Gyms and cycling studios need an indoor exercise bike of the spinning kind: pedals that drive a heavy flywheel, with a resistance the rider sets by hand. One bike serves many riders a day, so saddle, handlebar and display must adjust without tools and stay put under a hard rider. The turning wheel should carry the pedals round, as on a fixed-wheel bike, but must not wrench the legs of a rider who stops. One hand must be able to stop the wheel quickly. Staff move the bike alone and level it on uneven floors. It stands indoors, and sweat drips on it daily.

The display is sold separately. The bike carries it and supplies its power, aerial lead and speed signal. Two drink bottles need a place.

This is trade equipment at a middle price, where long service counts for more than the lowest cost. The maker is a metal fabrication and machining shop whose lathe swings no more than 300 mm.

| Target | Value |
|-|-|
| Yearly volume | 3,000 |
| Rider | up to 120 kg, seated or on one pedal |
| Downward load on one grip | 500 N |
| Energy in the wheel at 90 rpm of the pedals | at least 250 J |
| Stop from 90 rpm with a 200 N push | within 2 s |
| Force of the turning wheel on a held pedal | at most 350 N |
| Saddle travel, height and reach | at least 200 and 80 mm |
| Handlebar and display, height | at least 140 mm each |
| Height steps | at most 20 mm |
| Openings into the drive | at most 10 mm |
| Length and width, any setting | at most 1,700 and 600 mm |
| Mass | at most 65 kg |
| Display | VESA 100, 12 V, up to 50 W, from 230 V mains |
| Bottles | up to 90 mm across |

**Design reasoning**

**What the rider does to it**

A 120 kg rider weighs 1,180 N. I design for 1,350 N on the saddle and the same on one pedal. The weight doesn't land on the saddle's stud but about 80 mm behind it. The worst setting is saddle highest and rearmost, because the posts lean back.

**The wheel, when the lathe is too small**

The energy target settles the drive. A wheel that fits the lathe, say 290 mm across and 18 kg, has its mass at a radius of about 120 mm. That gives 0.26 kg m², and about 120 J at a step-up of 3.25. It misses by half. I take a cast iron wheel 486 mm across instead. Its rim, ledge and web give 0.43 + 0.17 + 0.11 = 0.71 kg m². With 52 and 16 teeth it turns at 293 rpm, or 30.6 rad/s, and holds 0.5 × 0.71 × 30.6² = about 330 J. It is sand cast, bolted down through its bore and milled, then bored, ground and balanced.

Behind the cranks, such a wheel would reach more than 500 mm back under the rider, with its brake out of reach. In front it sits in a fork below the handlebar, where a straight rod can press on its rim. I put it in front.

**Driving forward, sparing the legs**

A sprocket fixed to the hub would carry the pedals round, but it would also throw the whole wheel on a leg that stops. A plain freewheel spares the leg and loses the carry. So the sprocket holds a roller clutch, which locks on the hub when the rider drives. A full load on the pedal asks 1,350 × 0.17 / 3.25 = 71 N m of it, and it is rated at 121. When the wheel overruns, two laminate linings squeezed by a 1,300 N disc spring drag the sprocket along. With a friction of 0.25 they slip at 2 × 0.25 × 1,300 × 0.0235 = 15 N m, which is 290 N on the pedal.

The chain is 1/2 x 1/8 inch, 110 links. It pulls 1,350 × 170 / 105.2 = 2,180 N. The hub's axle sits in slotted plates on the fork, and a screw on each side pushes it forward to tension the chain.

The cranks are forged, 170 long, on square tapers. On the left the axle carries both bending and torque. At the crank's inner face the square is 16 mm, and 143 N m of bending with 230 N m of torque gives somewhat over 510 MPa, as the square's corners are turned off. That calls for 42CrMo4, hardened to 36 HRC and ground on the bearing seats.

**A frame that is also the guide for the posts**

I compare welded steel tube with aluminium extrusion. The same 132 x 50 teardrop in 1.5 mm steel weighs 1.45 times as much as in 3 mm aluminium, and sweat rusts it wherever the paint chips. An extrusion also brings its inner webs with it, so seat, head and console tube each hold a moulded sleeve without a welded insert. At 3,000 a year the dies are worth having. The tubes are sawn, coped, welded in a jig and powder coated. The crank shell's bearing seats are bored after welding, since weld heat moves them. Where the fork spreads round the wheel I use a cast crown, because no straight profile makes that shape.

**Posts that neither drop nor twist**

A round post with a friction clamp turns under the handlebar and sinks if it is left slack. My posts are flat-sided, 84 x 26, and a 10 mm pin drops into a row of holes 15 mm apart. Along the seat post the weight is 1,350 × cos 18° = 1,280 N. On a 10 mm pin in a 4 mm end wall that is 32 MPa. Screwing the knob home wedges the post in its sleeve and takes up the play.

With the saddle highest and rearmost, the load stands 167 mm behind the post at the collar, so the bending moment is 225 N m. Through a pin hole the section modulus is about 7,100 mm³, which gives 32 MPa. The sleeve passes that moment to two webs in the tube. In the seat and head tubes the one behind the sleeve is 8 thick, and the one ahead fills the nose, 11 thick at its middle. With webs of 6 and 5, a knob left loose would bring the seat tube's to 158 MPa, close to the yield of 170.

An engraved line marks each post's limit, but alone it would let the post pull right out. So a 6 mm spring pin crosses each post's foot and catches under the sleeve 7 mm past the last hole. It goes in through a hole drilled right across the tube, and can be driven out there again.

For reach, the upper rail slides 90 mm on a T-shaped tongue of the lower rail. A knob clamps it, and a screw in a groove stops it at both ends. The saddle's stud is 22.2 mm, to suit a standard clamp. It sees 108 N m, or 105 MPa, so it is C45 steel.

The handlebar is 27 x 3 tube in S355. From the stem's edge to the end of a grip is 349 mm, so 500 N gives 174 N m and 142 MPa. It is dipped in PVC for grip and against sweat.

**One rod for setting and stopping**

The brake rod runs down the tail of the head tube through a nut that can't turn. Turning the knob feeds the rod down 1.5 mm a turn, and the thread holds the setting. Pushing the knob moves rod and nut together. Allowing 30 N for spring and leaf and a felt friction of 0.3, a 200 N push gives 170 × 0.3 × 0.243 = 12.4 N m. The wheel then stops in 0.71 × 30.6 / 12.4 = about 1.75 s. A spring-steel leaf holds the shoe against the drag and lifts it off.

**Keeping fingers out and sweat away from the mains**

Two moulded ABS guards and a small plate welded to the fork close in the chain. Mains enters at the front foot of the frame and feeds a potted 12 V, 60 W supply there. Its lead climbs the console tube to a socket under the display plate. Seat tube, console tube and fork legs drain at their feet, outside that room. Open button screws are stainless.

Saddle, pedals, chain, bearings, roller clutch, levelling feet, transport wheels and electrics are bought. The transport wheels hang 4 mm clear of the floor until the bike is tipped forward.

**Order of assembly**

Weld, bore and coat the frame, then set its rivet nuts. Fit the electrics, brake and sleeves. Slide in the finished flywheel. Add the inner guard, crank axle, cranks and chain, tension the chain, and pass the outer guard over the right crank. Bolt on the legs, wheels and bottle holder. Last come posts, pull pins, cross pins, saddle and pedals.

**Check against the brief**

- Rider of 120 kg: the seat post sees 32 MPa against 170, the crank axle somewhat over 510 against about 900. The frame's tubes and welds, the flywheel's axle and fatigue aren't shown, and have to be worked out and tested. Full load on the right pedal, together with the chain's pull, puts about 6.2 kN on the crank bearing on that side. A 6004, with a static rating of 5 kN, would wear early there, so both are 6204, rated 6.55 kN, in a shell bored to 47 mm. That leaves little to spare, so the bearing must also prove itself in a long run at full pedal load. For tipping, 1,350 N acts 114 mm behind the rear feet, or 153 N m. The flywheel alone holds down 133 N m, and the other 41 kg add over 110 even if centred no further forward than the cranks.
- Grip load: the bar sees 142 MPa against 355. I estimate the head tube's webs at up to 40 MPa, or 84 with the knob left loose, against 170; webs of 6 and 5 would see 71 and 149. To be tested.
- Wheel energy: about 330 J against 250, met.
- Stop: about 1.75 s, to be tested, as felt friction varies. Below about 0.26 it takes over 2 s, and the pad needs a material with more grip.
- Held pedal: about 290 N, to be tested. A lining friction of 0.3 or more would miss the 350, and the clutch nut must then be backed off to ease the spring.
- Saddle: 255 mm along the post, 242 in height against 200; reach 90 against 80. Met.
- Handlebar and display: 157 and 171 mm in height against 140, met.
- Steps: 14 mm in height against 20, met.
- Openings: 5 mm at the chain wheel; round the hub 2.5, growing to 8.5 ahead of or behind it, depending on how far the chain is taken up. Met for the chain case, missed for the flywheel, which runs uncovered. It can draw a hand in at fork and brake, so it needs a cover with openings of at most 10 mm. Still to be worked out are how its sides pass the fork legs, where the wheel leaves 11 mm and the speed sensor takes 9 of them, how rod and leaf reach the shoe through it, and how it comes off for the wheel.
- Size: 967 + 568 = 1,535 long with the saddle at its highest, against 1,700; 540 wide against 600. Met.
- Mass: 59 kg against 65, but without the flywheel's cover. Open until that is drawn, at no more than 6 kg.
- Moving and levelling: each foot screws out 12 mm with its full thread still held. The force to tip the bike onto its wheels has yet to be worked out, and tried by one person.
- Price and service life: not shown. Dies, parts and hours must be costed, and the finishes tested against sweat.
- Display: VESA 100 plate, 60 W at 12 V against 50, aerial and speed leads to the same socket, met.
- Bottles: cradles 108 mm wide inside for 90, met.

Some weak spots are left. I estimate the seat tube's webs at up to 53 MPa, and up to 158 × (6/8)² = 89 if the knob is left loose, against a yield of 170. The lower edge of the sleeve is strained hard where the post wedges, so both need a load test on the first bike. Weld heat from the pin bosses lowers that yield to about 65 within some 30 mm, so a loose knob could overload the seat tube's rear web there. It must get thicker. The welded frame isn't aged again, and its fatigue life is untested. It must pass a fatigue test at full rider load, or get thicker walls. Chain adjustment means taking off the right pedal and the outer guard. The mains room isn't watertight, so the bike stays indoors. Sweat drips there too, so the room must pass a drip test and an insulation test.

**Bare wheel**

The model below doesn't have the flywheel's cover yet. The cover and every change, sum and test still open above hold up release.

design.py (build123d, millimetres) builds the pieces and their assembly, and ends with product, the parts list, where each made piece names the folder of its shop programs. Its other words: bodies: what moves as one, the first standing still; joins: how the copies of a body hold; joints: a tree, each at 0 in the pose drawn; stops: copies that meet at the end of a range; couples: gears, screws, belts and cables; followers: pushed along until they touch; springs: their two ends; cables: drawn only; order: each copy with the way it comes from, and how far; show: about six seconds of the product at work; carries: the load of its use; yearly: how many are made in a year; spec: the ratings, loads, sizes and flows of such a product. Part 1 of 4:

FILE: design.py
"""Indoor exercise bike: chain drive, front flywheel, friction brake, and posts for saddle, handlebar and console."""
import math
from functools import cache

from build123d import *


def sin(a): return math.sin(math.radians(a))
def cos(a): return math.cos(math.radians(a))
def tan(a): return math.tan(math.radians(a))


# Frame. x runs forward from the crank axle; "P" is measured square to the leaning tubes, "H" along them
CRANK_Z, LEAN, SLOPE, WALL = 345, 18, 43, 3
TUBE, HEAD, LEG = (132, 50, 12, 40), (181, 54, 14, 70), (140, 50, 12, 50)  # teardrops: length, width, tail radius, flat
OVAL, OVAL_COPE = (60, 44), 14  # step tube and brace
SEAT_P, HEAD_P, CONSOLE_P, MAIN_CREST = -46, 637, 957, 58  # noses of the tubes
SEAT_TOP, HEAD_TOP, CROWN_TOP, CROWN_FOOT, FORK_Y = 707, 894, 610, 518, 52
CROWN_SPREAD, CROWN_WALL = (2, 7, 20, 35, 47, FORK_Y), 6  # middle of each shoulder, from top to foot
MAIN_END_P, BRACE_END_P, STEP_Z, BRACE_DROP, HEEL_X, HEEL_SLOPE = 500, 855, 465, -132, -296, 62
SEAM_H, BEND_LEAD, BEND_R, BEND_ANGLE, BEND_RUN = -87, 3, 530, 40, 125  # a radius of four times the tube's depth
GUSSET_DROP, GUSSET_FLARE, GUSSET_T = -63, 15, 3
SHELL_D, SHELL_HALF, SHELL_BORE = 56, 32, 41
CRANK_BEARING, HUB_BEARING, SEAT_FIT = (20, 47, 14), (12, 28, 8), 0.02  # ball bearings 6204 and 6001, in seats bored to N7
HEEL, HEEL_T, HEEL_SCREWS, PAD_T = (77, 25), 5, (-28, -60), 5
# Legs and nose
FRONT_X, REAR_X, LEG_Z, LEG_HALF, CAP_T = 764, -208, 51, 267, 3
LEG_BOLTS, LEG_WEBS, FOOT_X, FOOT_Y, CAP_SCREW, CAP_HOLES = (-35, -108), (-42, -101), -71, 235, (-28, 9), (3.2, 2.3)
SEAT_T, REAR_HALF, NOSE_HALF, NOSE_X, NOSE_LOW, NOSE_R, SEAT_HEM = 8, 74, 126, 135, -38, 17, 3
BOLT_SEATS, WHEEL_AT, WHEEL_SPACER = (30, 26.5), (104, -9), 27
INLET_Y, INLET_UP, COAX_Y, SWITCH_PLATE, SWITCH_SCREWS, INLET_WINDOW = -78, -3, -36, (100, 46, 2), (88, 30), (52, 32)
SWITCH_Y, LEAD_HOLE_X, EARTH_X, GLAND, DRAIN_D = -68, 100, 68, (20, 1.5, 26), 8  # the gland's thread and height
SENSOR_HOLE, LEAD_RECESS = (-20, 42, 6), (-16, 16, 4)  # x, y and size; under it x, size and depth of the room where the lead turns forward over the leg
LEG_NUT_SEATS, LEG_NUT_SEAT_D, LEG_NUT_LAND = (27.5, 23), 13, 27.5  # floors under the rivet nuts' small heads
LOCK_WASHERS, WAVE_T = {4: (4.1, 7, 1.2), 6: (6.1, 9.9, 1.6)}, 0.5  # under short screws, and under those that clamp the guards
SUPPLY, SUPPLY_AT, SUPPLY_PITCH, PLATE_EARTH = (162, 43, 32), (52, 8), 153, (88, -50)
COVER, COVER_X, COVER_SCREWS, SKIRT_X, SKIRT_W = (104, 256, 2), 64, (26, 100), 2, 234
# Posts, sleeves and pull pins
POST, POST_BACK, POST_WALL, POST_END = (84, 26, 30, 16), 57, 2.5, 4  # length, width, flat side, flat end; axis behind the nose
CELL, SLEEVE_L, SLEEVE_STOCK, SLEEVE_WALL, SLEEVE_PAD, SLEEVE_PLAY, COLLAR_T, PORT_X, PORT_Y = 46, 100, 0.85, 3.2, 7, 0.25, 13, 18, 19.8
COLLAR_RIB, COLLAR_RIB_Y, RIB_PLAY = 1.4, 8.5, 0.02
RIDER_WEBS = (8, 11)  # behind and ahead of the sleeve in seat tube and head tube, where the rider levers the post against them; the one ahead fills the nose
SLEEVE_SHIFT, SLEEVE_RELIEF = 0.7, 0.8  # the bore's flanks stand toward the pin, so that the post wedges in the far pair
PIN_DROP, BOSS_OUT, BOSS_D, PIN_D, PIN_TRAVEL, HOLE_PITCH = 60, 80, 28, 10, 10, 15
PIN_HEX, KNOB_AT, PIN_NOSE, PIN_PISTON, PIN_SEAT, PIN_FLOOR = (2, 9.5), 10, -46, -37, -21, 5  # along the pin, from the boss's end
PIN_BODY_END, PIN_END, PIN_FLATS, PIN_BORE, PIN_THREAD, PIN_THREAD_ENDS = POST[0] / 2 - BOSS_OUT, 34, 24, 14, (20, 1.5), (-1, -25)
DRIVE_FLATS, DRIVE_END, KNOB_FLOOR, PIN_WAY = 14, 22, 3, 19  # the knob slides on a hexagon of the pin's body and turns it
PIN_SPRING, BRAKE_SPRING = (1.2, 13.2), (1.5, 15)  # wire and outside
SEAT_HOLES, BAR_HOLES, CONSOLE_HOLES = range(-4, 14), range(0, 12), range(-1, 12)  # counted from the one in use
POST_STOPS = {"seat": (198.5, "Seat post", "Main tube"), "head": (197.5, "Handlebar post", "Fork crown"), "console": (201.8, "Console plate", "Console sleeve")}  # drop until these meet
RAIL_Z, BAR_POST_H, PLATE_H, POST_BELOW = 1005, 650, 537, 120
SCALE_W, SCALE_LINE, SCALE_DEPTH, TICK = 24, 1.5, 0.4, 16
LIMIT_LINE, LIMIT_H = (50, 3), 15  # the bold line that shows at the collar when a post is in its last hole
CROSS_PIN, CROSS_AT, CROSS_HOLE = (3.6, 6, 35), (12, 10), 7  # spring pin: inside, outside, length; its place off the post's axis, clear of the leads, and above the foot; the tube's hole
PLATE, PLATE_SHIFT, VESA = (164, 216, 5), 30, 100
SOCKET, SOCKET_DROP = (24, 12, 2), 22  # the display's socket, in the post's left side under the plate
# Saddle slider
RAIL_R, UPPER_AXIS, LOWER_AXIS, RAIL_FLAT = 23, 6, -3, -21
UPPER_RAIL, LOWER_RAIL, UPPER_CAP, LOWER_CAP = (-200, 138), (-146, 94), 34, 24  # ends, from the post's axis
NECK, TEE, LIP, TEE_PLAY, REACH = 12, (22, 8), 6, 0.4, 90  # the saddle stands at its rear stop
CLAMP_X, STOP_X, STUD_X, STUD_D, STUD_FOOT, STUD_L, STUD_BASE = -104, -66, 22, 22.2, 23, 36, (30, 11)
STUD_SCREW, STUD_SINK, STUD_WAY, STUD_THREAD = (10, 25), 22.6, 25, (20, 24)  # drawn down from inside the rail
CLAMP_BOLT, CLAMP_W = (-23, 0, 50), 51  # the saddle's clamp, from the stud
UPPER_SCREW, LOWER_SCREW, RAIL_TICKS, RAIL_PITCH, TICK_SIZES = 22, -16, 19, 12.25, (24, 14)
SADDLE = [(-122, 52, 84, 108), (-115, 76, 62, 120), (-94, 88, 48, 124), (-66, 85, 49, 120), (-33, 56, 63, 112), (3, 33, 73, 108),
          (43, 26, 77, 110), (90, 23, 78, 112), (122, 21, 76, 103), (140, 16, 73, 89), (147, 8, 73, 80)]  # x, half width, hem, top
# Handlebar and bottle holder
BAR_D, BAR_WALL, BAR_R, BAR_AT, STEM_W, STEM_PLUG, STEM_SCREWS = 27, 3, 60, (27, 26), 64, 56, (-13, -37)
DIP, PLUG_PLAY, PLUG_SHIFT, PLUG_RELIEF = 1.5, 0.4, 1.4, 1  # the plug's screws draw it into the post's tapered flanks
STEM_SEAM = 5  # the post stops short of the stem by its weld bead
BAR_PATH = [(0, 38, 0), (25, 229, -32), (169, 229, -32), (288, 229, 33)]
LOOP_D, LOOP_WALL, LOOP_R, LOOP_LEAD, LOOP_RISE = 25, 2, 95, 35, 2
ROD_D, ROD_R, CRADLE_Y, CRADLE_R, CRADLE_TOP = 8, 10, 134, 58, -82
CRADLE_END, HOOP_AT, SPINE_AT, RIM_AT, HOLDER_SCREWS, HOLDER_T, BOTTLE_STOP_T = 607, 750, 772, 804, (752, 788), 5, 2
# Drive. Sizes across the bike are measured from its middle
PITCH, LINKS, ROLLER, BIG, SMALL, CENTRES, AXLE_DROP = 12.7, 110, 7.75, 52, 16, 477.09, 49  # chain 1/2 x 1/8 inch
CHAIN_Y, SPROCKET_T, DISH, DISH_R = 44.5, 3, 4, (68, 78)
CRANK, CRANK_IN, CRANK_OUT, CRANK_T, CRANK_BOSS, CRANK_EYE, SPIGOT = 170, 45, 97, 15, 23, 17, 30
SQUARE, SQUARE_END, SQUARE_TAPER, SQUARE_FIT, SQUARE_D = 14, 73, 2, 0.05, 18.8  # square taper: its small end in the crank, degrees a side
DRAW_UP, RUN_OUT_R, AXLE_COLLAR, AXLE_NECK, CRANK_THREAD = 3, 6, (26, 35), 41, (24, 26)  # a crank can be drawn so much further on
PEDAL_Y, PEDAL_THREAD, PEDAL_PITCH = CRANK_OUT + 56, 14.29, 1.27  # 9/16-20 pedal thread
WHEEL_R, RIM_HALF, RIM_R, LEDGE_R, WEB_HALF, BOSS_HALF, WHEEL_BORE = 243, 16, 218, 200, 3.5, 14, 36
HUB_HALF, HUB_D, HUB_FLANGE, HUB_FIT, HUB_BORE, HUB_FLATS = 58, 35, (44, 4), 36.06, 22, 32.5
AXLE_HALF, AXLE_D, AXLE_THREAD_FROM, CHAIN_TAKE_UP = 95, 12, 72, 6
SPACER_D, SPACER_NOSE = 24, (16, 1.5)  # the axle's spacers
ROLLER_CLUTCH, CLUTCH_D, LINING_T, CLUTCH_PLATE_T, CLUTCH_SPRING = (35, 42, 30), 52, 1.5, 2, (50, 1.1, 1.5)  # spring: outside, thickness, fitted height
CLUTCH_NUT, CLUTCH_PITCH, TOOTH_HEIGHT, TOOTH_RELIEF = (48, 6), 1, 3, 0.6
PLATE_IN, PLATE_T, PLATE_REAR, PLATE_UP, PLATE_DOWN, SLOT_END = 69, 8, -38, 36, -50, 16
ADJUSTER, ADJUSTER_X, ADJUSTER_SCREWS, ADJUSTER_BOLT = (14, 48, 10), -29, 16, 45
SENSOR_R, SENSOR_SCREWS = 154, 20
# Chain guard
GUARD_IN, GUARD_TILT, GUARD_L, GUARD_R, GUARD_DEPTH, GUARD_RAMP, GUARD_EDGE = 34, 4.8, 587, (139, 58), (36, 68), (175, 410), 24
GUARD_HOLE, GUARD_LIP, GUARD_NOTCH, GUARD_FLOOR, GUARD_POSTS = 90, (85, 17), 44, 21, [(-4, 122), (40, -119)]
GUARD_MOUNT, STEP_MOUNT, TAB, TAB_AT, TAB_REACH = 75, -14, (36, 132, 6), (-75, -98), 10  # the inner guard's three feet
GUARD_SCREW_P, GUARD_SCREW_HS, MOUNT_UP, BLISTER = 567, (-188, -267), 10, ((444, 25), (516, 15))
GUARD_GAP, NOTCH_SLOPE = 2.5, (10, 36)  # round the hub and the fork leg, too narrow for a finger
GATE_FLAT = 134  # a flat on the inner guard's lower rim leaves room for its gate, and drains the chain case
# Brake
ROD_P, ROD_TOP, BRAKE_D, NUT_TOP, NUT_L, SPRING_L, BRAKE_TURNS, SPARE_TURNS, CELL_PLAY = 477, 470, 10, 340, 30, 70, 2.5, 1, 0.35
BRAKE_STOP_L, BRAKE_STOP_SCREWS, SHOE_PLATE, ACORN_L, JAM_NUT_L = 40, (10, 30), (26, 24, 2), 20, 8.4
PAD_GAP, FELT, FELT_W, SHOE_W, SHOE_TOP, SHOE_ENDS, FELT_ARC, SHOE_SCREWS = 1.5, 6, 20, 28, 262, (-52, 61), (-5, 13), (-45, -29)
BLOCK_ENDS, BLOCK_DROP, BLOCK_SCREWS, LEAF_T, LEAF_W = (248, 312), -87, (262, 298), 0.8, 24

FORK_P, POST_P = HEAD_P, {"seat": SEAT_P - POST_BACK, "head": HEAD_P - POST_BACK, "console": CONSOLE_P - POST_BACK}
AXLE_X, AXLE_Z = math.sqrt(CENTRES ** 2 - AXLE_DROP ** 2), CRANK_Z - AXLE_DROP
AXLE_P, AXLE_H = AXLE_X * cos(LEAN) - AXLE_DROP * sin(LEAN), -AXLE_X * sin(LEAN) - AXLE_DROP * cos(LEAN)
KNEE, SHELL_SEAT = SLOPE - LEAN, SHELL_HALF - CRANK_BEARING[2]
SIDE, FAR, LEVEL = Rot(90, 0, 0), Rot(-90, 0, 0), Rot(0, LEAN, 0)  # z to the right, z to the left, level in a leaning tube
LEANING, SLOPING = Pos(0, 0, CRANK_Z) * Rot(0, -LEAN, 0), Pos(0, 0, CRANK_Z) * Rot(0, -SLOPE, 0)
UP, CUT = (Align.CENTER, Align.CENTER, Align.MIN), Mode.SUBTRACT


def level(p, z):
    """How far up a leaning line reaches the height z."""
    return (z - CRANK_Z - p * sin(LEAN)) / cos(LEAN)


def aim(origin, z, x=None):
    return Plane(origin=origin, x_dir=x, z_dir=z).location


UPRIGHT = {name: LEANING * Pos(p, 0, level(p, SEAT_TOP if name == "seat" else HEAD_TOP)) for name, p in POST_P.items()}
PIN_SIDE = {"seat": -1, "head": 1, "console": 1}
PIN_AT = {name: aim((way * BOSS_OUT, 0, -PIN_DROP), (way, 0, 0), (0, 0, 1)) for name, way in PIN_SIDE.items()}
MAIN = SLOPING * aim((0, 0, MAIN_CREST), (1, 0, 0), (0, 0, 1))
BRACE = SLOPING * aim((0, 0, BRACE_DROP), (1, 0, 0), (0, 0, 1))
STEP = aim((0, 0, STEP_Z), (1, 0, 0), (0, 0, 1))
CROWN = LEANING * Pos(HEAD_P, 0, level(HEAD_P, CROWN_TOP))
FORK = LEANING * Pos(FORK_P, 0, 0)
BEND = LEANING * Pos(CONSOLE_P - TUBE[0] / 2, 0, SEAM_H)
FRONT, REAR = Pos(FRONT_X, 0, LEG_Z), Pos(REAR_X, 0, LEG_Z)
HEEL_AT = Pos(HEEL_X, 0, CRANK_Z + MAIN_CREST / cos(SLOPE) + HEEL_X * tan(SLOPE)) * Rot(0, -HEEL_SLOPE, 0)
AXLE = LEANING * Pos(AXLE_P, 0, AXLE_H)
CRANKS = Pos(0, 0, CRANK_Z)
GUARD = Pos(0, -GUARD_IN, CRANK_Z) * Rot(0, GUARD_TILT, 0) * SIDE
RAILS = LEANING * Pos(POST_P["seat"], 0, level(POST_P["seat"], RAIL_Z + RAIL_FLAT)) * LEVEL * Pos(0, 0, -RAIL_FLAT)
ALONG = aim((0, 0, 0), (1, 0, 0), (0, 1, 0))  # a profile that runs forward, its y upward
PLUG = LEANING * Pos(POST_P["head"], 0, BAR_POST_H)
STEM = PLUG * Pos(0, 0, STEM_SEAM)
BAR = STEM * Pos(BAR_AT[0], 0, BAR_AT[1]) * LEVEL
CONSOLE = LEANING * Pos(POST_P["console"], 0, PLATE_H) * Rot(0, -KNEE, 0)
BRAKE = LEANING * Pos(ROD_P, 0, 0)
SWITCH = FRONT * aim((NOSE_X, SWITCH_Y, INLET_UP), (1, 0, 0), (0, 1, 0))


# ---------------------------------------------------------------- sections and common shapes
def flank_radius(length, width, tail, flat):
    return ((length - width / 2 - flat - tail) ** 2 + width ** 2 / 4 - tail ** 2) / (width - 2 * tail)


@cache
def teardrop(size, inset=0):
    """The frame's section: round nose at the origin, flat sides, and a tail toward -x."""
    length, width, tail, flat = size
    nose, r, t = width / 2, width / 2 - inset, tail - inset
    a = math.asin((length - nose - flat - tail) / (flank_radius(*size) - tail))
    x, y = tail - length - t * math.sin(a), t * math.cos(a)
    with BuildSketch() as section:
        with BuildLine():
            ThreePointArc((-nose, -r), (-inset, 0), (-nose, r))
            for k in (1, -1):
                Line((-nose, k * r), (-nose - flat, k * r))
                TangentArc((-nose - flat, k * r), (x, k * y), tangent=(-1, 0))
            ThreePointArc((x, y), (inset - length, 0), (x, -y))
        make_face()
    return section.sketch


def half_width(size, back):
    """Of a teardrop, on its curved flank, so far behind the nose."""
    r = flank_radius(*size)
    return size[1] / 2 - r + math.sqrt(r ** 2 - (back - size[1] / 2 - size[3]) ** 2)


@cache
def barrel(grow=0, ends=0, shift=0):
    """The posts' section; ends draws the two narrow faces in, and shift moves the flanks along x."""
    length, width, flat, end = POST
    r, x = ((length - flat) ** 2 + (width - end) ** 2) / (4 * (width - end)), length / 2 + (-ends or grow)
    with BuildSketch() as section:
        with BuildLine():
            for j in (1, -1):
                root = shift + j * flat / 2
                y = width / 2 - r + math.sqrt((r + grow) ** 2 - (j * x - root) ** 2)
                Line((shift - flat / 2, j * (width / 2 + grow)), (shift + flat / 2, j * (width / 2 + grow)))
                Line((j * x, -y), (j * x, y))
                for k in (1, -1):
                    TangentArc((root, k * (width / 2 + grow)), (j * x, k * y), tangent=(j, 0))
        make_face()
        fillet([v for v in section.vertices() if abs(v.X) > flat], max(2 + grow, 1))
    return section.sketch


def ring(outer, *holes):
    with BuildSketch() as section:
        add(outer)
        for hole in holes:
            add(hole, mode=CUT)
    return section.sketch


def patch(x0, x1, y0, y1, r=0):
    """A rectangle between these limits."""
    with BuildSketch() as sketch:
        with Locations(((x0 + x1) / 2, (y0 + y1) / 2)):
            RectangleRounded(x1 - x0, y1 - y0, r) if r else Rectangle(x1 - x0, y1 - y0)
    return sketch.sketch


def centred(width, height, r=0): return patch(-width / 2, width / 2, -height / 2, height / 2, r)


def prism(sketch, low, high, taper=0):
    with BuildPart() as part:
        with BuildSketch(Plane.XY.offset(low)):
            add(sketch)
        extrude(amount=high - low, taper=taper)
    return part.part


def turned(*points, rounds=()):
    """A body of revolution about z from (radius, z); rounds: (index of a corner, its radius)."""
    with BuildPart() as part:
        with BuildSketch(Plane.XZ) as half:
            Polygon(*points, align=None)
            for k, r in rounds:
                fillet(half.vertices().sort_by_distance(points[k])[0], r)
        revolve(axis=Axis.Z)
    return part.part


def sleeve(bore, d, length, low=0):
    return turned((bore / 2, low), (d / 2, low), (d / 2, low + length), (bore / 2, low + length))


def bore(at, along, d, depth, point=False):
    """A hole's room; point: it ends in the drill's cone."""
    return aim(at, along) * turned((0, -0.01), (d / 2, -0.01), (d / 2, depth), (0, depth + point * 0.3 * d))


def tapped(at, along, d, pitch, thread, depth):
    """A blind tapped hole: the thread at its major diameter, and the core drilled on."""
    core = (d - pitch) / 2
    return aim(at, along) * turned((0, -0.01), (d / 2, -0.01), (d / 2, thread), (core, thread), (core, depth), (0, depth + 0.6 * core))


def bent(points, radii):
    """The centre line of a bent rod through these corners."""
    corners, edges = [Vector(p) for p in points], []
    start = corners[0]
    for a, b, c, r in zip(corners, corners[1:], corners[2:], radii):
        u, v = (b - a).normalized(), (c - b).normalized()
        lead = r * tan(u.get_angle(v) / 2)
        if (b - u * lead - start).length > 1e-6:
            edges.append(Edge.make_line(start, b - u * lead))
        start = b + v * lead
        edges.append(Edge.make_tangent_arc(b - u * lead, u, start))
    return Wire([*edges, Edge.make_line(start, corners[-1])])


def both_sides(half):
    return [(x, -y, z) for x, y, z in half[::-1]] + list(half)


def rod(path, d, wall=0):
    with BuildPart() as part:
        with BuildSketch(Plane(path @ 0, z_dir=path % 0)):
            Circle(d / 2)
            if wall:
                Circle(d / 2 - wall, mode=CUT)
        sweep(path=path)
    return part.part


def less(blank, *cuts):
    with BuildPart() as part:
        add(blank)
        for cut in cuts:
            add(cut, mode=CUT)
    return part.part


def sawn(section, low, high, mitres=(0, 0)):
    """A length of profile along z; an end's mitre moves it by tan(mitre) times x."""
    with BuildPart() as part:
        add(prism(section, low - 250, high + 250))
        for z, mitre, keep in zip((low, high), mitres, (Keep.TOP, Keep.BOTTOM)):
            split(bisect_by=Plane((0, 0, z), z_dir=(-sin(mitre), 0, cos(mitre))), keep=keep)
    return part.part


def coped(blank, place, hosts):
    """A tube cut to lie against others: hosts are (place, section)."""
    return less(blank, *[place.inverse() * at * prism(section, -900, 900) for at, section in hosts])


# ---------------------------------------------------------------- frame
@cache
def upright_cells(name):
    """Two webs make the sleeve's cell, two ports take its screws, and the head tube has a cell for the brake."""
    size, port = HEAD if name == "head" else TUBE, -PIN_SIDE[name] * PORT_X
    rear, front = (WALL, WALL) if name == "console" else RIDER_WEBS
    with BuildSketch() as cells:
        with Locations((POST_BACK, 0)):
            add(teardrop(size, WALL))
        for x, web in [(CELL, front), (-CELL - rear, rear)] + [(ROD_P - POST_P["head"] + 13, WALL)] * (name == "head"):
            add(patch(x, x + web, -30, 30), mode=CUT)
        with Locations((port, PORT_Y + 3), (port, -PORT_Y - 3)):
            SlotCenterToCenter(6, 6.4, rotation=90, mode=CUT)
    return cells.sketch


def upright_profile(name):
    with BuildSketch() as section:
        with Locations((POST_BACK, 0)):
            add(teardrop(HEAD if name == "head" else TUBE))
        add(upright_cells(name), mode=CUT)
        with Locations(*ports(name)):
            Circle(1.55, mode=CUT)
    return section.sketch


def ports(name):
    return [(-PIN_SIDE[name] * PORT_X, y) for y in (-PORT_Y, PORT_Y)]


def along_slope(p, drop):
    """How far along the main tube's direction a line so far above the crank axle meets the leaning plane p."""
    return (p + drop * sin(KNEE)) / cos(KNEE)

def top_of(name):
    return level(POST_P[name], SEAT_TOP if name == "seat" else HEAD_TOP)


def oval():
    with BuildSketch() as section:
        SlotOverall(*OVAL)
        SlotOverall(OVAL[0] - 2 * WALL, OVAL[1] - 2 * WALL, mode=CUT)
    return section.sketch


@cache
def nose_outline(inset=0):
    with BuildSketch() as outline:
        add(teardrop(LEG, inset - SEAT_T))
        add(patch(-70, NOSE_X - inset, NOSE_LOW + inset, LEG[1] / 2 + SEAT_T - inset, NOSE_R - inset))
    return outline.sketch


TUBE_SECTION = ring(teardrop(TUBE), teardrop(TUBE, WALL))
SEAT_NOSE, HEAD_NOSE, CONSOLE_NOSE = [(LEANING * Pos(p, 0, 0), teardrop(size)) for p, size in ((SEAT_P, TUBE), (HEAD_P, HEAD), (CONSOLE_P, TUBE))]
MAIN_NOSE, ON_NOSE = (MAIN, teardrop(TUBE)), (FRONT * SIDE, nose_outline())
ON_HEEL = [(REAR * SIDE, teardrop(LEG, -SEAT_T)), (HEEL_AT * SIDE, patch(-160, 40, 0, 80))]

EAR = MAIN_CREST - OVAL_COPE  # tubes that stand on the main tube are sawn at this height
BLANKS = {  # section, ends and mitres of the sawn tubes
    "main": (TUBE_SECTION, (LEG_Z + SEAT_HEM - CRANK_Z - MAIN_CREST * cos(SLOPE)) / sin(SLOPE), along_slope(MAIN_END_P, MAIN_CREST), (SLOPE - 90, KNEE)),
    "seat": (upright_profile("seat"), (EAR + POST_P["seat"] * sin(KNEE)) / cos(KNEE) - top_of("seat"), 0, (KNEE, -LEAN)),
    "head": (upright_profile("head"), (CROWN_TOP - HEAD_TOP) / cos(LEAN), 0, (-LEAN, -LEAN)),
    "console": (upright_profile("console"), SEAM_H - top_of("console"), 0, (0, -LEAN)),
    "fork": (TUBE_SECTION, level(FORK_P, LEG_Z + SEAT_HEM), level(FORK_P, CROWN_FOOT), (-LEAN, -LEAN)),
    "step": (oval(), (SEAT_P - OVAL_COPE + 3 - (STEP_Z - CRANK_Z) * sin(LEAN)) / cos(LEAN), ((STEP_Z - CRANK_Z) * cos(SLOPE) - EAR - 3) / sin(SLOPE), (-LEAN, 90 - SLOPE)),
    "brace": (oval(), along_slope(HEAD_P - 9, BRACE_DROP), along_slope(BRACE_END_P, BRACE_DROP), (KNEE, KNEE))}
FORK_DRAIN = (-TUBE[0], 0, level(FORK_P - TUBE[0], LEG_Z + 17))  # sweat leaves each tube at its foot, outside the mains' room
BEND_DRAIN = (BEND.inverse() * FRONT * Pos(LEAD_HOLE_X - 10, TUBE[1] / 2, LEG[1] / 2 + SEAT_T + 2)).position
SEAT_DRAIN = (DRAIN_D - CELL, TUBE[1] / 2, (MAIN_CREST + (POST_P["seat"] + DRAIN_D - CELL) * sin(KNEE)) / cos(KNEE) - top_of("seat") - WALL)  # through both sides


def make_main_tube():
    return less(coped(sawn(*BLANKS["main"]), MAIN, [HEAD_NOSE, *ON_HEEL]), bore((-MAIN_CREST, 30, 0), (0, -1, 0), SHELL_D + 0.2, 60),
                bore((MOUNT_UP - MAIN_CREST, 26, GUARD_MOUNT), (0, -1, 0), 7, 8))


def upright(name, *hosts):
    seat = turned((0, 2), (BOSS_D / 2 + 0.1, 2), (BOSS_D / 2 + 0.1, CELL + WALL - BOSS_OUT), (9.25, CELL + WALL - BOSS_OUT), (9.25, CELL - 1 - BOSS_OUT), (0, CELL - 1 - BOSS_OUT))
    return less(coped(sawn(*BLANKS[name]), UPRIGHT[name], hosts), PIN_AT[name] * seat, cross_hole(name, CROSS_HOLE))


def make_seat_tube(): return less(upright("seat", MAIN_NOSE), bore(SEAT_DRAIN, (0, -1, 0), DRAIN_D, TUBE[1]))
def make_console_tube(): return upright("console")
def make_step_tube(): return less(coped(sawn(*BLANKS["step"]), STEP, [SEAT_NOSE, MAIN_NOSE]), bore((0, OVAL[1] / 2, STEP_MOUNT), (0, -1, 0), 7, 8))
def make_left_fork_leg(): return less(coped(sawn(*BLANKS["fork"]), FORK, [ON_NOSE]), bore(FORK_DRAIN, (1, 0, 0), DRAIN_D, 9))


def make_head_tube():
    return less(upright("head"), *[bore((POST_BACK - HEAD[0], 0, NUT_TOP + h - top_of("head")), (1, 0, 0), 6.6, WALL + 1) for h in BRAKE_STOP_SCREWS])


def make_brace():
    return less(coped(sawn(*BLANKS["brace"]), BRACE, [HEAD_NOSE, CONSOLE_NOSE]), *[bore((-OVAL[0] / 2, 0, m), (1, 0, 0), 11, 8) for m in HOLDER_SCREWS])


SENSOR_X = AXLE_P + SENSOR_R - FORK_P


def make_right_fork_leg():
    return less(make_left_fork_leg(), *[bore((GUARD_SCREW_P - FORK_P, -26, h), (0, 1, 0), 7, 8) for h in GUARD_SCREW_HS],
                *[bore((SENSOR_X, 26, AXLE_H + h), (0, -1, 0), d, 8) for h, d in ((-SENSOR_SCREWS, 3), (0, 6), (SENSOR_SCREWS, 3))])


def bend_path():
    knee = BEND_LEAD + BEND_R * tan(BEND_ANGLE / 2)
    run = BEND_R * tan(BEND_ANGLE / 2) + BEND_RUN
    return bent([(0, 0, 0), (0, 0, -knee), (-run * sin(BEND_ANGLE), 0, -knee - run * cos(BEND_ANGLE))], [BEND_R])


def bend_blank():
    with BuildPart() as blank:
        with BuildSketch():
            with Locations((TUBE[0] / 2, 0)):
                add(TUBE_SECTION)
        sweep(path=bend_path())
    return blank.part


def make_console_bend(): return less(coped(bend_blank(), BEND, [ON_NOSE]), bore(BEND_DRAIN, (0, -1, 0), DRAIN_D, WALL + 4))


CROWN_L = (CROWN_TOP - CROWN_FOOT) / cos(LEAN)
CROWN_SIZE = (round(TUBE[0] / cos(LEAN)) + 1, TUBE[1] + 2, TUBE[2] + 1, TUBE[3] + 2)


def shoulder(inset):
    steps = len(CROWN_SPREAD) - 1
    return Solid.make_loft([Pos(0, y, -CROWN_L * k / steps) * LEVEL * Pos(0.5, 0) * teardrop(CROWN_SIZE, inset).wire() for k, y in enumerate(CROWN_SPREAD)])


def shoulders(inset):
    with BuildPart() as both:
        add(shoulder(inset))
        split(bisect_by=Plane.XZ, keep=Keep.BOTTOM)
        mirror(about=Plane.XZ)
    return both.part


def make_fork_crown(): return less(shoulders(0), shoulders(CROWN_WALL))  # cored right through


GUSSET_Y = half_width(TUBE, MAIN_CREST - GUSSET_DROP)
GUSSET = [SLOPING * Pos(0, -k * GUSSET_Y, GUSSET_DROP) * Rot(90 - k * GUSSET_FLARE, 0, 0) * Pos(0, 0, (k - 1) * GUSSET_T / 2) for k in (1, -1)]


def gusset_outline():
    def corner(z, drop):  # where the height z meets a line that runs with the main tube
        return (z - CRANK_Z - drop * cos(SLOPE)) / sin(SLOPE), (drop - GUSSET_DROP) / cos(GUSSET_FLARE)
    front = [(z, level(p, z) * cos(KNEE) - p * sin(KNEE)) for p, z in ((504.3, CROWN_FOOT), (504.3, 548), (508, 572), (520, CROWN_TOP - 2))]
    with BuildSketch() as outline:
        Polygon(corner(CROWN_FOOT, GUSSET_DROP), *[corner(*c) for c in front], corner(CROWN_TOP - 2, GUSSET_DROP), align=None)
    return outline.sketch


def make_gusset(): return prism(gusset_outline(), 0, GUSSET_T)


def tab_outline(): return patch(-TAB[0] / 2, TAB[0] / 2, -TAB_REACH, TAB[1] - TAB_REACH, 9)
def make_guard_tab(): return less(prism(tab_outline(), 0, TAB[2]), bore((0, 0, 0), (0, 0, 1), 5, 9))


def make_crank_shell():
    r, seat = SHELL_D / 2, (CRANK_BEARING[1] - SEAT_FIT) / 2  # seats for two 6204 bearings
    half = [(SHELL_BORE / 2, SHELL_SEAT), (seat, SHELL_SEAT), (seat, SHELL_HALF), (r - 1, SHELL_HALF), (r, SHELL_HALF - 1)]
    return turned(*half, *[(x, -z) for x, z in half[::-1]])


def make_pin_boss(): return sleeve(PIN_THREAD[0], BOSS_D, BOSS_OUT - CELL - WALL, CELL + WALL - BOSS_OUT)


def heel_outline(inset=0):
    with BuildSketch() as outline:
        with Locations((-HEEL[0], 0)):
            Ellipse(HEEL[0] - inset, HEEL[1] - inset)
        add(patch(inset - HEEL[0] - 2, 0, -30, 30), mode=Mode.INTERSECT)
    return outline.sketch


def make_heel_plate(): return less(prism(heel_outline(), 0, HEEL_T), *[bore((x, 0, 0), (0, 0, 1), 5, 9) for x in HEEL_SCREWS])


def make_stretching_pad():
    with BuildPart() as pad:
        add(Solid.make_loft([heel_outline().wire(), Pos(0, 0, PAD_T) * heel_outline(2.5).wire()], ruled=True))
        with Locations(*[(x, 0, PAD_T) for x in (-16, -44, -71)]):
            Cylinder(1.2, 60, rotation=(90, 0, 0), mode=CUT)  # grip grooves
        with Locations(*[(x, 0, PAD_T) for x in HEEL_SCREWS]):
            CounterBoreHole(2.75, 5.25, 2.5)
    return pad.part


def make_step_protector():
    r = OVAL[1] / 2
    with BuildPart() as cover:
        with BuildSketch(Plane.YZ):
            Circle(r + WALL)
            Circle(r + 0.1, mode=CUT)
            split(bisect_by=Plane.XZ.offset(-8), keep=Keep.BOTTOM)
        extrude(amount=76, both=True)
        with BuildSketch(Plane.XZ):
            Polygon((-75, 0), (75, 0), (73, 26), (-73, 26), align=None)
        extrude(amount=30, both=True, mode=Mode.INTERSECT)
    return cover.part


def fork_flank(y):
    """How far ahead of the flywheel's axle a fork leg's tail has grown to reach y."""
    r = flank_radius(*TUBE)
    return FORK_P - AXLE_P - TUBE[1] / 2 - TUBE[3] - math.sqrt(r ** 2 - (r - TUBE[1] / 2 + abs(y - FORK_Y)) ** 2)


def axle_plate_outline():
    with BuildSketch() as outline:
        add(patch(PLATE_REAR, fork_flank(PLATE_IN), PLATE_DOWN, PLATE_UP))
        fillet(outline.vertices().group_by(Axis.X)[0].sort_by(Axis.Y)[0], 22)
        fillet(outline.vertices().group_by(Axis.X)[0].sort_by(Axis.Y)[-1], 10)
        with Locations((SLOT_END - 40, 0)):
            SlotCenterToCenter(80, AXLE_D + 0.3, mode=CUT)
    return outline.sketch


def make_axle_plate():
    return less(prism(axle_plate_outline(), 0, PLATE_T), *[bore((ADJUSTER_X, k * ADJUSTER_SCREWS, 0), (0, 0, 1), 6.6, 9) for k in (1, -1)])


def block_section():
    with BuildSketch() as section:
        add(patch(BLOCK_DROP - MAIN_CREST, 5 - TUBE[0], -LEAF_W / 2, LEAF_W / 2, 1))
        add(teardrop(TUBE), mode=CUT)
    return section.sketch


def make_brake_block():
    return less(prism(block_section(), *BLOCK_ENDS), *[bore((BLOCK_DROP - MAIN_CREST, 0, m), (1, 0, 0), 6, 20) for m in BLOCK_SCREWS])


# ---------------------------------------------------------------- legs and nose
def leg_section():
    with BuildSketch() as section:
        add(teardrop(LEG))
        add(teardrop(LEG, WALL), mode=CUT)
        for x in LEG_WEBS:  # under the bolts' washers
            add(patch(x - WALL / 2, x + WALL / 2, -25, 25))
        add([patch(LEG_WEBS[1], LEG_WEBS[0], -25, -19), patch(FOOT_X - 11, FOOT_X + 11, -25, -13, 2)])  # floor for the foot's thread
        add(teardrop(LEG), mode=Mode.INTERSECT)
        add(ring(patch(LEG_BOLTS[1] - 9, LEG_BOLTS[1] + 9, -25, -10), teardrop(LEG, 1)))  # land for the washers
    return section.sketch


def make_leg():
    return less(prism(leg_section(), -LEG_HALF, LEG_HALF), *[hole for k in (1, -1) for hole in (
        *[bore((x, -25, k * FORK_Y), (0, 1, 0), 9, 51) for x in LEG_BOLTS], bore((FOOT_X, -25, k * FOOT_Y), (0, 1, 0), 12, 13),
        bore((CAP_SCREW[0], -25, k * (LEG_HALF - CAP_SCREW[1])), (0, 1, 0), CAP_HOLES[0], 5))])


def leg_cap_moulding():
    with BuildPart() as cap:
        add(prism(teardrop(LEG), 0, CAP_T, 3))
        fillet(cap.faces().sort_by(Axis.Z)[-1].edges(), 1.5)
        for x0, x1 in ((LEG_WEBS[0] + 2, 0), (-LEG[0], LEG_WEBS[1] - 2)):  # spigots in the front and rear cell
            with BuildSketch() as cell:
                add(teardrop(LEG, WALL + 0.2))
                add(patch(x0, x1, -30, 30), mode=Mode.INTERSECT)
            extrude(amount=-16, taper=0.7)
            extrude(offset(cell.sketch, -2.8, mode=Mode.PRIVATE), amount=-16, taper=-0.7, mode=CUT)
        with BuildSketch():  # lugs for the screw
            with Locations((CAP_SCREW[0], 15.5), (CAP_SCREW[0], -15.5)):
                RectangleRounded(6.4, 10, 2)
        extrude(amount=-16, taper=0.7)
    return cap.part


def make_leg_cap(): return less(leg_cap_moulding(), bore((CAP_SCREW[0], -25, -CAP_SCREW[1]), (0, 1, 0), CAP_HOLES[1], 50))


def rear_seat_section(): return ring(teardrop(LEG, -SEAT_T), teardrop(LEG), patch(-200, 50, -50, SEAT_HEM))


def make_rear_seat():
    return less(prism(rear_seat_section(), -REAR_HALF, REAR_HALF), *[bore((x, y, k * FORK_Y), (0, way, 0), d, 20)
                for x, y in zip(LEG_BOLTS, BOLT_SEATS) for k in (1, -1) for way, d in ((1, 16), (-1, 9))])


def nose_section(): return ring(nose_outline(), nose_outline(SEAT_T), patch(-200, NOSE_X - NOSE_R, -50, SEAT_HEM))


SWITCH_HOLES = [(i * SWITCH_SCREWS[0] / 2, j * SWITCH_SCREWS[1] / 2) for i in (1, -1) for j in (1, -1)]


def make_nose():
    face = (FRONT * SIDE).inverse() * SWITCH
    return less(prism(nose_section(), -NOSE_HALF, NOSE_HALF),
                *[bore((x, y, k * FORK_Y), (0, way, 0), d, 15) for x, y in zip(LEG_BOLTS, LEG_NUT_SEATS) for k in (1, -1) for way, d in ((1, 11), (-1, LEG_NUT_SEAT_D))],
                *[bore((LEG_BOLTS[1], LEG_NUT_LAND, k * FORK_Y), (0, 1, 0), 17, 10) for k in (1, -1)],  # inside the fork legs, so that the rivet nuts set on level faces
                *[bore((x, 20, 0), (0, 1, 0), d, 20) for x, d in ((LEAD_HOLE_X, GLAND[0]), (EARTH_X, 4))],
                *[bore((x, LEG[1] / 2, SENSOR_HOLE[1]), (0, 1, 0), d, depth) for x, d, depth in (LEAD_RECESS, (SENSOR_HOLE[0], SENSOR_HOLE[2], SEAT_T + 1))],
                face * Pos(INLET_Y - SWITCH_Y, 0) * prism(centred(*INLET_WINDOW, 5), -SEAT_T - 1, 1),
                *[face * bore((x, y, 0), (0, 0, -1), d, SEAT_T + 2) for x, y, d in [(COAX_Y - SWITCH_Y, 0, 18)] + [(*p, 4) for p in SWITCH_HOLES]])


def cheek_outline():
    with BuildSketch() as outline:
        add(nose_outline(SEAT_T))
        add(patch(0, NOSE_X - NOSE_R - 0.3, NOSE_LOW, 0))
        add(patch(-200, 2, -50, 50), mode=CUT)
        fillet(outline.vertices().sort_by_distance((2, NOSE_LOW))[0], 10)
    return outline.sketch


def make_cheek():
    return less(prism(cheek_outline(), -SEAT_T / 2, SEAT_T / 2), bore((*WHEEL_AT, -5), (0, 0, 1), 8, 10),
                *[tapped((x, NOSE_LOW, 0), (0, 1, 0), 4, 0.7, 10, 13) for x in COVER_SCREWS])


def make_wheel_spacer(): return sleeve(8.4, 12.6, WHEEL_SPACER)


def make_switch_plate():
    with BuildPart() as plate:
        with BuildSketch():
            RectangleRounded(*SWITCH_PLATE[:2], 4)
            with Locations((INLET_Y - SWITCH_Y, 0)):
                Rectangle(47.5, 27.5, mode=CUT)  # snap-in IEC C14 inlet with switch and fuse
            with Locations((COAX_Y - SWITCH_Y, 0)):
                Circle(4.85, mode=CUT)  # F socket, 3/8-32
            with Locations(SWITCH_HOLES):
                Circle(2.25, mode=CUT)
        extrude(amount=SWITCH_PLATE[2])
    return plate.part


COVER_HOLES = [(x, k * (NOSE_HALF - SEAT_T / 2)) for x in COVER_SCREWS for k in (1, -1)]
SUPPLY_HOLES = [(SUPPLY_AT[0], SUPPLY_AT[1] + k * SUPPLY_PITCH / 2) for k in (1, -1)]


def supply_plate_outline():
    with BuildSketch() as outline:
        with Locations((COVER_X, 0)):
            RectangleRounded(*COVER[:2], 4)
        with Locations(*[(95, y) for y in range(-20, 101, 15)]):
            SlotOverall(30, 4, mode=CUT)  # vents
        for points, d in ((COVER_HOLES + [PLATE_EARTH], 4.5), (SUPPLY_HOLES, 3.4)):
            with Locations(points):
                Circle(d / 2, mode=CUT)
    return outline.sketch


def make_supply_plate():  # its skirt shuts the mains' room toward the leg
    t = COVER[2]
    with BuildPart() as plate:
        add(prism(supply_plate_outline(), -t, 0))
        with BuildSketch(Plane.XZ):
            add(ring(patch(SKIRT_X, 60, -t, 80, 2 * t), patch(SKIRT_X + t, 70, 0, 90, t)))
            add(patch(0, 14, -t, -NOSE_LOW), mode=Mode.INTERSECT)
        extrude(amount=SKIRT_W / 2, both=True)
    return plate.part


# ---------------------------------------------------------------- sleeves, pull pins and posts
def collar(size, inset, top, edge):  # level on top
    with BuildPart() as part:
        add(Pos(POST_BACK, 0) * prism(teardrop(size, inset - 1.5), -45, 70, 0.6))
        split(bisect_by=Plane(Pos(0, 0, top) * LEVEL), keep=Keep.BOTTOM)
        fillet(part.faces().filter_by(Plane(LEVEL)).edges(), edge)
        split(bisect_by=Plane(Pos(0, 0, -inset) * LEVEL))
    return part.part


def port_seat(name):
    return PIN_SIDE[name] * PORT_X * tan(LEAN) + 4.5


def sleeve_bore(name, stock=0): return barrel(SLEEVE_PLAY - stock, stock - SLEEVE_RELIEF, PIN_SIDE[name] * SLEEVE_SHIFT)

def sleeve_moulding(name):
    size, guide = HEAD if name == "head" else TUBE, ROD_P - POST_P["head"]
    ribs = [prism(rib, -SLEEVE_L, 60, -0.52) for rib in (*[Pos(x, 0) * centred(1.4, 60) for x in (-30, 0, 30)], patch(guide if name == "head" else -90, 90, -0.5, 0.5))]
    with BuildPart() as room:  # the collar is hollow from below
        add(collar(size, 2.5, COLLAR_T - 2.6, 6))
        add(ribs, mode=CUT)
        if name == "seat":  # two more ribs stand on each web under the rider's weight
            add([prism(Pos(0, y) * centred(180, COLLAR_RIB), -45, 60, -0.52) for y in (-COLLAR_RIB_Y, COLLAR_RIB_Y)], mode=CUT)
        with Locations(*ports(name)):
            Cylinder(6, 80, mode=CUT)
    with BuildPart() as part:
        add(collar(size, 0, COLLAR_T, 8.5))
        add(room.part, mode=CUT)
        with BuildPart():  # the stem
            add(prism(barrel(SLEEVE_PLAY + SLEEVE_WALL + 0.2), 25, -SLEEVE_L, 0.5))
            if name == "head":  # guide of the brake rod
                add(Pos(guide, 0) * turned((0, 50), (8.4, 50), (8.1, 37), (0, 37)))
            split(bisect_by=Plane(Pos(0, 0, COLLAR_T - 1) * LEVEL), keep=Keep.BOTTOM)
        with BuildPart():  # crush ribs and two pads bear on the tube
            add([*ribs, prism(centred(2 * CELL, SLEEVE_PAD), -SLEEVE_L, 60, -0.52)])
            add(prism(offset(upright_cells(name).faces().sort_by(SortBy.AREA)[-1], -RIB_PLAY, mode=Mode.PRIVATE), -SLEEVE_L, 40), mode=Mode.INTERSECT)
            split(bisect_by=Plane(Pos(0, 0, COLLAR_T - 1) * LEVEL), keep=Keep.BOTTOM)
        add(prism(sleeve_bore(name, SLEEVE_STOCK), -SLEEVE_L, 40, -0.52), mode=CUT)
        for x, y in ports(name):
            add(Pos(x, y, port_seat(name)) * turned((0, -12), (2.15, -12), (2.15, 0), (4, 0), (4.2, 16), (0, 16)), mode=CUT)
        if name == "head":
            add(Pos(guide, 0) * turned((0, 55), (5.4, 55), (5.8, 30), (0, 30)), mode=CUT)
    return part.part


def make_sleeve(name):
    return less(sleeve_moulding(name), prism(sleeve_bore(name), -SLEEVE_L - 1, 0), PIN_AT[name] * bore((0, 0, CELL + 1 - BOSS_OUT), (0, 0, -1), PIN_WAY, 14))


def make_pin_body():  # it screws down in the boss, M20 x 1.5, until its end clamps the post
    end, r, (a, b), neck = PIN_BODY_END, PIN_THREAD[0] / 2, PIN_THREAD_ENDS, PIN_HEX[0]
    with BuildPart() as body:
        add([hexagon(PIN_FLATS, *PIN_HEX), hexagon(DRIVE_FLATS, PIN_HEX[1], DRIVE_END)])
        add(turned((0, neck), (r - 1.1, neck), (r - 1.1, a), (r, a), (r, b), (r - 1, b - 1), (r - 1, end), (0, end)))
        add(turned((0, end), (PIN_BORE / 2, end), (PIN_BORE / 2, PIN_FLOOR), (4.1, PIN_FLOOR), (4.1, DRIVE_END), (0, DRIVE_END)), mode=CUT)
    return body.part


def make_pull_pin():
    r, piston, stop = PIN_D / 2, PIN_BORE / 2 - 0.05, PIN_FLOOR - PIN_TRAVEL
    return turned((0, PIN_NOSE), (r - 1, PIN_NOSE), (r, PIN_NOSE + 1), (r, PIN_PISTON), (piston, PIN_PISTON), (piston, PIN_SEAT), (r, PIN_SEAT), (r, stop),
                  (4, stop), (4, DRIVE_END), (3, DRIVE_END), (3, PIN_END - 0.7), (2.3, PIN_END), (0, PIN_END))


def coil(wire, outer, length): return sleeve(outer - 2 * wire, outer, length)
def make_pin_spring(): return coil(*PIN_SPRING, PIN_FLOOR - PIN_SEAT)


KNOB = [(0, 10.4, 10.4), (14, 12.4, 11.4), (24, 15.6, 12.2), (36, 24, 13.4), (46, 34, 14.6), (52, 37, 15.2)]  # height, half length, half width


def funnel(inset):
    return Solid.make_loft([Wire([Edge.make_ellipse(a - inset * (1 + (a > 2 * b - 5) * 0.25), b - inset, Plane.XY.offset(z))]) for z, a, b in KNOB])


def make_pin_knob():
    socket = DRIVE_END - KNOB_AT
    with BuildPart() as knob:
        add(funnel(0))
        add(Pos(0, 0, 0.01) * funnel(2.5).split(Plane.XY.offset(socket + KNOB_FLOOR)), mode=CUT)
        with BuildSketch(Plane.XY.offset(socket)):
            RegularPolygon(DRIVE_FLATS / 2 + 0.15, 6, major_radius=False)
        extrude(amount=-socket, taper=-0.6, mode=CUT)
        Cylinder(3.2, 2 * (socket + KNOB_FLOOR + 1), mode=CUT)
    return knob.part


def make_pin_knob_cap():
    _, a, b = KNOB[-1]
    with BuildPart() as cap:
        for z, inset in ((0, 0), (1, 0), (2.8, 2.5)):
            with BuildSketch(Plane.XY.offset(z)):
                Ellipse(a - inset, b - inset)
        loft(ruled=True)
        with BuildSketch():  # locates in the knob
            Ellipse(a - 5, b - 3.1)
            Ellipse(a - 6.6, b - 4.7, mode=CUT)
        extrude(amount=-2)
    return cap.part


def scale_marks(top, count):
    """The engraved scale on a post's right side: a frame and ticks at the pitch of the holes."""
    with BuildSketch() as marks:
        with Locations((0, top - (count + 1) * HOLE_PITCH / 2)):
            SlotOverall((count + 1) * HOLE_PITCH + SCALE_LINE, SCALE_W + SCALE_LINE, rotation=90)
            SlotOverall((count + 1) * HOLE_PITCH - SCALE_LINE, SCALE_W - SCALE_LINE, rotation=90, mode=CUT)
            with GridLocations(0, HOLE_PITCH, 1, count):
                SlotCenterToCenter(TICK, SCALE_LINE)
    return marks.sketch


POST_SECTION = ring(barrel(), barrel(-POST_WALL, POST_END))
POSTS = {  # top above the tube's end, its mitre, holes, top of the scale, ticks
    "seat": ((RAIL_Z + RAIL_FLAT - SEAT_TOP) / cos(LEAN), -LEAN, SEAT_HOLES, 262, 23),
    "head": (BAR_POST_H - top_of("head"), 0, BAR_HOLES, 205, 12),
    "console": (PLATE_H - top_of("console"), KNEE, CONSOLE_HOLES, 168, 12)}


def post_blank(name):
    top, mitre, holes, *_ = POSTS[name]
    return POST_SECTION, holes[0] * HOLE_PITCH - POST_BELOW, top, (0, mitre)


def limit_of(name): return POSTS[name][2][0] * HOLE_PITCH + LIMIT_H
def cross_pin_at(name): return aim((PIN_SIDE[name] * CROSS_AT[0], 0, POSTS[name][2][0] * HOLE_PITCH - POST_BELOW + CROSS_AT[1]), (0, 1, 0))
def cross_hole(name, d): return cross_pin_at(name) * turned((0, -30), (d / 2, -30), (d / 2, 30), (0, 30))
def make_cross_pin(): return sleeve(*CROSS_PIN, -CROSS_PIN[2] / 2)


def highest(name):
    """How far a post rises until its cross pin meets the sleeve."""
    return POST_BELOW - SLEEVE_L - CROSS_AT[1] - CROSS_PIN[1] / 2 - POSTS[name][2][0] * HOLE_PITCH


SOCKET_AT = aim((0, POST[1] / 2, POSTS["console"][0] - SOCKET_DROP), (0, 1, 0), (1, 0, 0))


def make_post(name):
    top, _, holes, *marks = POSTS[name]
    way, x = PIN_SIDE[name], POST[0] / 2
    return less(sawn(*post_blank(name)), *[SIDE * prism(lines, POST[1] / 2 - SCALE_DEPTH, POST[1]) for lines in (scale_marks(*marks), Pos(0, limit_of(name)) * centred(*LIMIT_LINE))],
                *[bore((way * x, 0, k * HOLE_PITCH - PIN_DROP), (-way, 0, 0), PIN_D + 0.5, POST_END + 1) for k in holes],
                *[bore((x, 0, top + h), (-1, 0, 0), 9, POST_END + 1) for h in STEM_SCREWS if name == "head"],
                *[SOCKET_AT * prism(centred(*SOCKET), -POST_WALL - 1, 1)] * (name == "console"), cross_hole(name, CROSS_PIN[1] - SEAT_FIT))


def make_console_plate():
    with BuildPart() as plate:
        with BuildSketch():
            with Locations((PLATE_SHIFT, 0)):
                RectangleRounded(*PLATE[:2], 6)
                with GridLocations(VESA, VESA, 2, 2):  # VESA 100 for the display
                    Circle(2.5, mode=CUT)
        extrude(amount=PLATE[2])
    return plate.part


# ---------------------------------------------------------------- saddle slider
def tee(grow):
    with BuildSketch() as section:
        add(patch(-NECK / 2 - grow, NECK / 2 + grow, -1, LIP + 2))
        add(patch(-TEE[0] / 2 - grow, TEE[0] / 2 + grow, LIP + TEE_PLAY - grow, LIP + TEE_PLAY + TEE[1] + 2 * grow, 1))
    return section.sketch


def rail_section(upper):
    with BuildSketch() as section:
        with Locations((0, UPPER_AXIS if upper else LOWER_AXIS)):
            Circle(RAIL_R)
        split(bisect_by=Plane.XZ, keep=Keep.BOTTOM if upper else Keep.TOP)
        add(tee(TEE_PLAY * upper), mode=CUT if upper else Mode.ADD)
    return section.sketch


FLAT_ENDS, HOLDING_NUT_L, NOTCH, STOP_D, GROOVE_TOP = (CLAMP_X - 22, 50), 24, 25, 6, 20.5
SLOT_ROOF = LIP + TEE[1] + 2 * TEE_PLAY
TICK_XS = [UPPER_RAIL[1] - 20 - k * RAIL_PITCH for k in range(RAIL_TICKS)]


def make_lower_rail():
    return less(prism(rail_section(False), *LOWER_RAIL), prism(patch(-30, 30, -30, RAIL_FLAT), *FLAT_ENDS),
                prism(patch(-30, 30, 0, 30), CLAMP_X - NOTCH / 2, CLAMP_X + NOTCH / 2),
                bore((0, RAIL_FLAT, CLAMP_X), (0, 1, 0), 8.5, 30), bore((0, RAIL_FLAT, STOP_X), (0, 1, 0), STOP_D, 40),
                *[tapped((0, LOWER_SCREW, z), (0, 0, way), 4, 0.7, 10, 13) for z, way in zip(LOWER_RAIL, (1, -1))])


def make_upper_rail():
    with BuildPart() as rail:
        add(prism(rail_section(True), *UPPER_RAIL))
        with BuildSketch(Plane.XZ):  # the stop screw runs in this groove
            with Locations((0, STOP_X - REACH / 2)):
                SlotOverall(REACH + STOP_D, STOP_D + 2, rotation=90)
        extrude(amount=-GROOVE_TOP, mode=CUT)
        with BuildSketch(Plane.YZ.offset(1 - RAIL_R)):  # ticks of the reach scale
            for k, z in enumerate(TICK_XS):
                with Locations((0, z)):
                    SlotCenterToCenter(TICK_SIZES[k % 2], SCALE_LINE)
        extrude(amount=-2, mode=CUT)
        add(bore((0, STUD_FOOT, STUD_X), (0, 1, 0), STUD_BASE[0] + 0.1, 20), mode=CUT)
        head, shank = STUD_SINK / 2, STUD_SCREW[0] / 2 + 0.25  # the stud's screw comes up between the lips
        add(aim((0, SLOT_ROOF, STUD_X), (0, 1, 0)) * turned((0, -20), (STUD_WAY / 2, -20), (STUD_WAY / 2, 0), (head, 0), (shank, head - shank), (shank, 12), (0, 12)), mode=CUT)
        for z, way in zip(UPPER_RAIL, (1, -1)):
            add(tapped((0, UPPER_SCREW, z), (0, 0, way), 4, 0.7, 10, 13), mode=CUT)
    return rail.part


CAP_FLAT = Plane((0, 0.3, 0), z_dir=(0, 1, -tan(1)))


def cap_dome(length, axis, inset):
    return Pos(0, axis) * turned((0, -inset), (RAIL_R - inset, -inset), (RAIL_R - 1.5 - inset, length - inset), (0, length - inset), rounds=[(2, 15 - inset)])


def rail_cap(length, axis, screw):
    with BuildPart() as cap:
        add(cap_dome(length, axis, 0))
        add(less(cap_dome(length, axis, 2.4), Pos(0, screw) * turned((0, -3), (6, -3), (6.8, length), (0, length)),
                 Pos(0, screw + 5) * prism(patch(-5.5, 5.5, -5, 5), -3, length, -1)), mode=CUT)
        add(Pos(0, screw) * turned((0, -1), (2.2, -1), (2.2, 3), (4, 3), (4.5, length), (0, length)), mode=CUT)
        split(bisect_by=CAP_FLAT)
    return cap.part


def make_upper_cap(): return less(rail_cap(UPPER_CAP, UPPER_AXIS, UPPER_SCREW), prism(tee(TEE_PLAY + 0.2), -1, UPPER_CAP + 1))
def make_lower_cap(): return rail_cap(LOWER_CAP, -LOWER_AXIS, -LOWER_SCREW)
def make_holding_nut(): return less(prism(centred(HOLDING_NUT_L, TEE[0]), 0, TEE[1]), bore((0, 0, 0), (0, 0, 1), 8, 9))


def make_saddle_stud():  # 7/8 inch saddle clamp
    r, (base, h) = STUD_D / 2, STUD_BASE
    return less(turned((0, 0), (base / 2, 0), (base / 2, h), (r, h), (r, STUD_L - 1), (r - 1, STUD_L), (0, STUD_L), rounds=[(3, 0.8)]),
                tapped((0, 0, 0), (0, 0, 1), STUD_SCREW[0], 1.5, *STUD_THREAD))
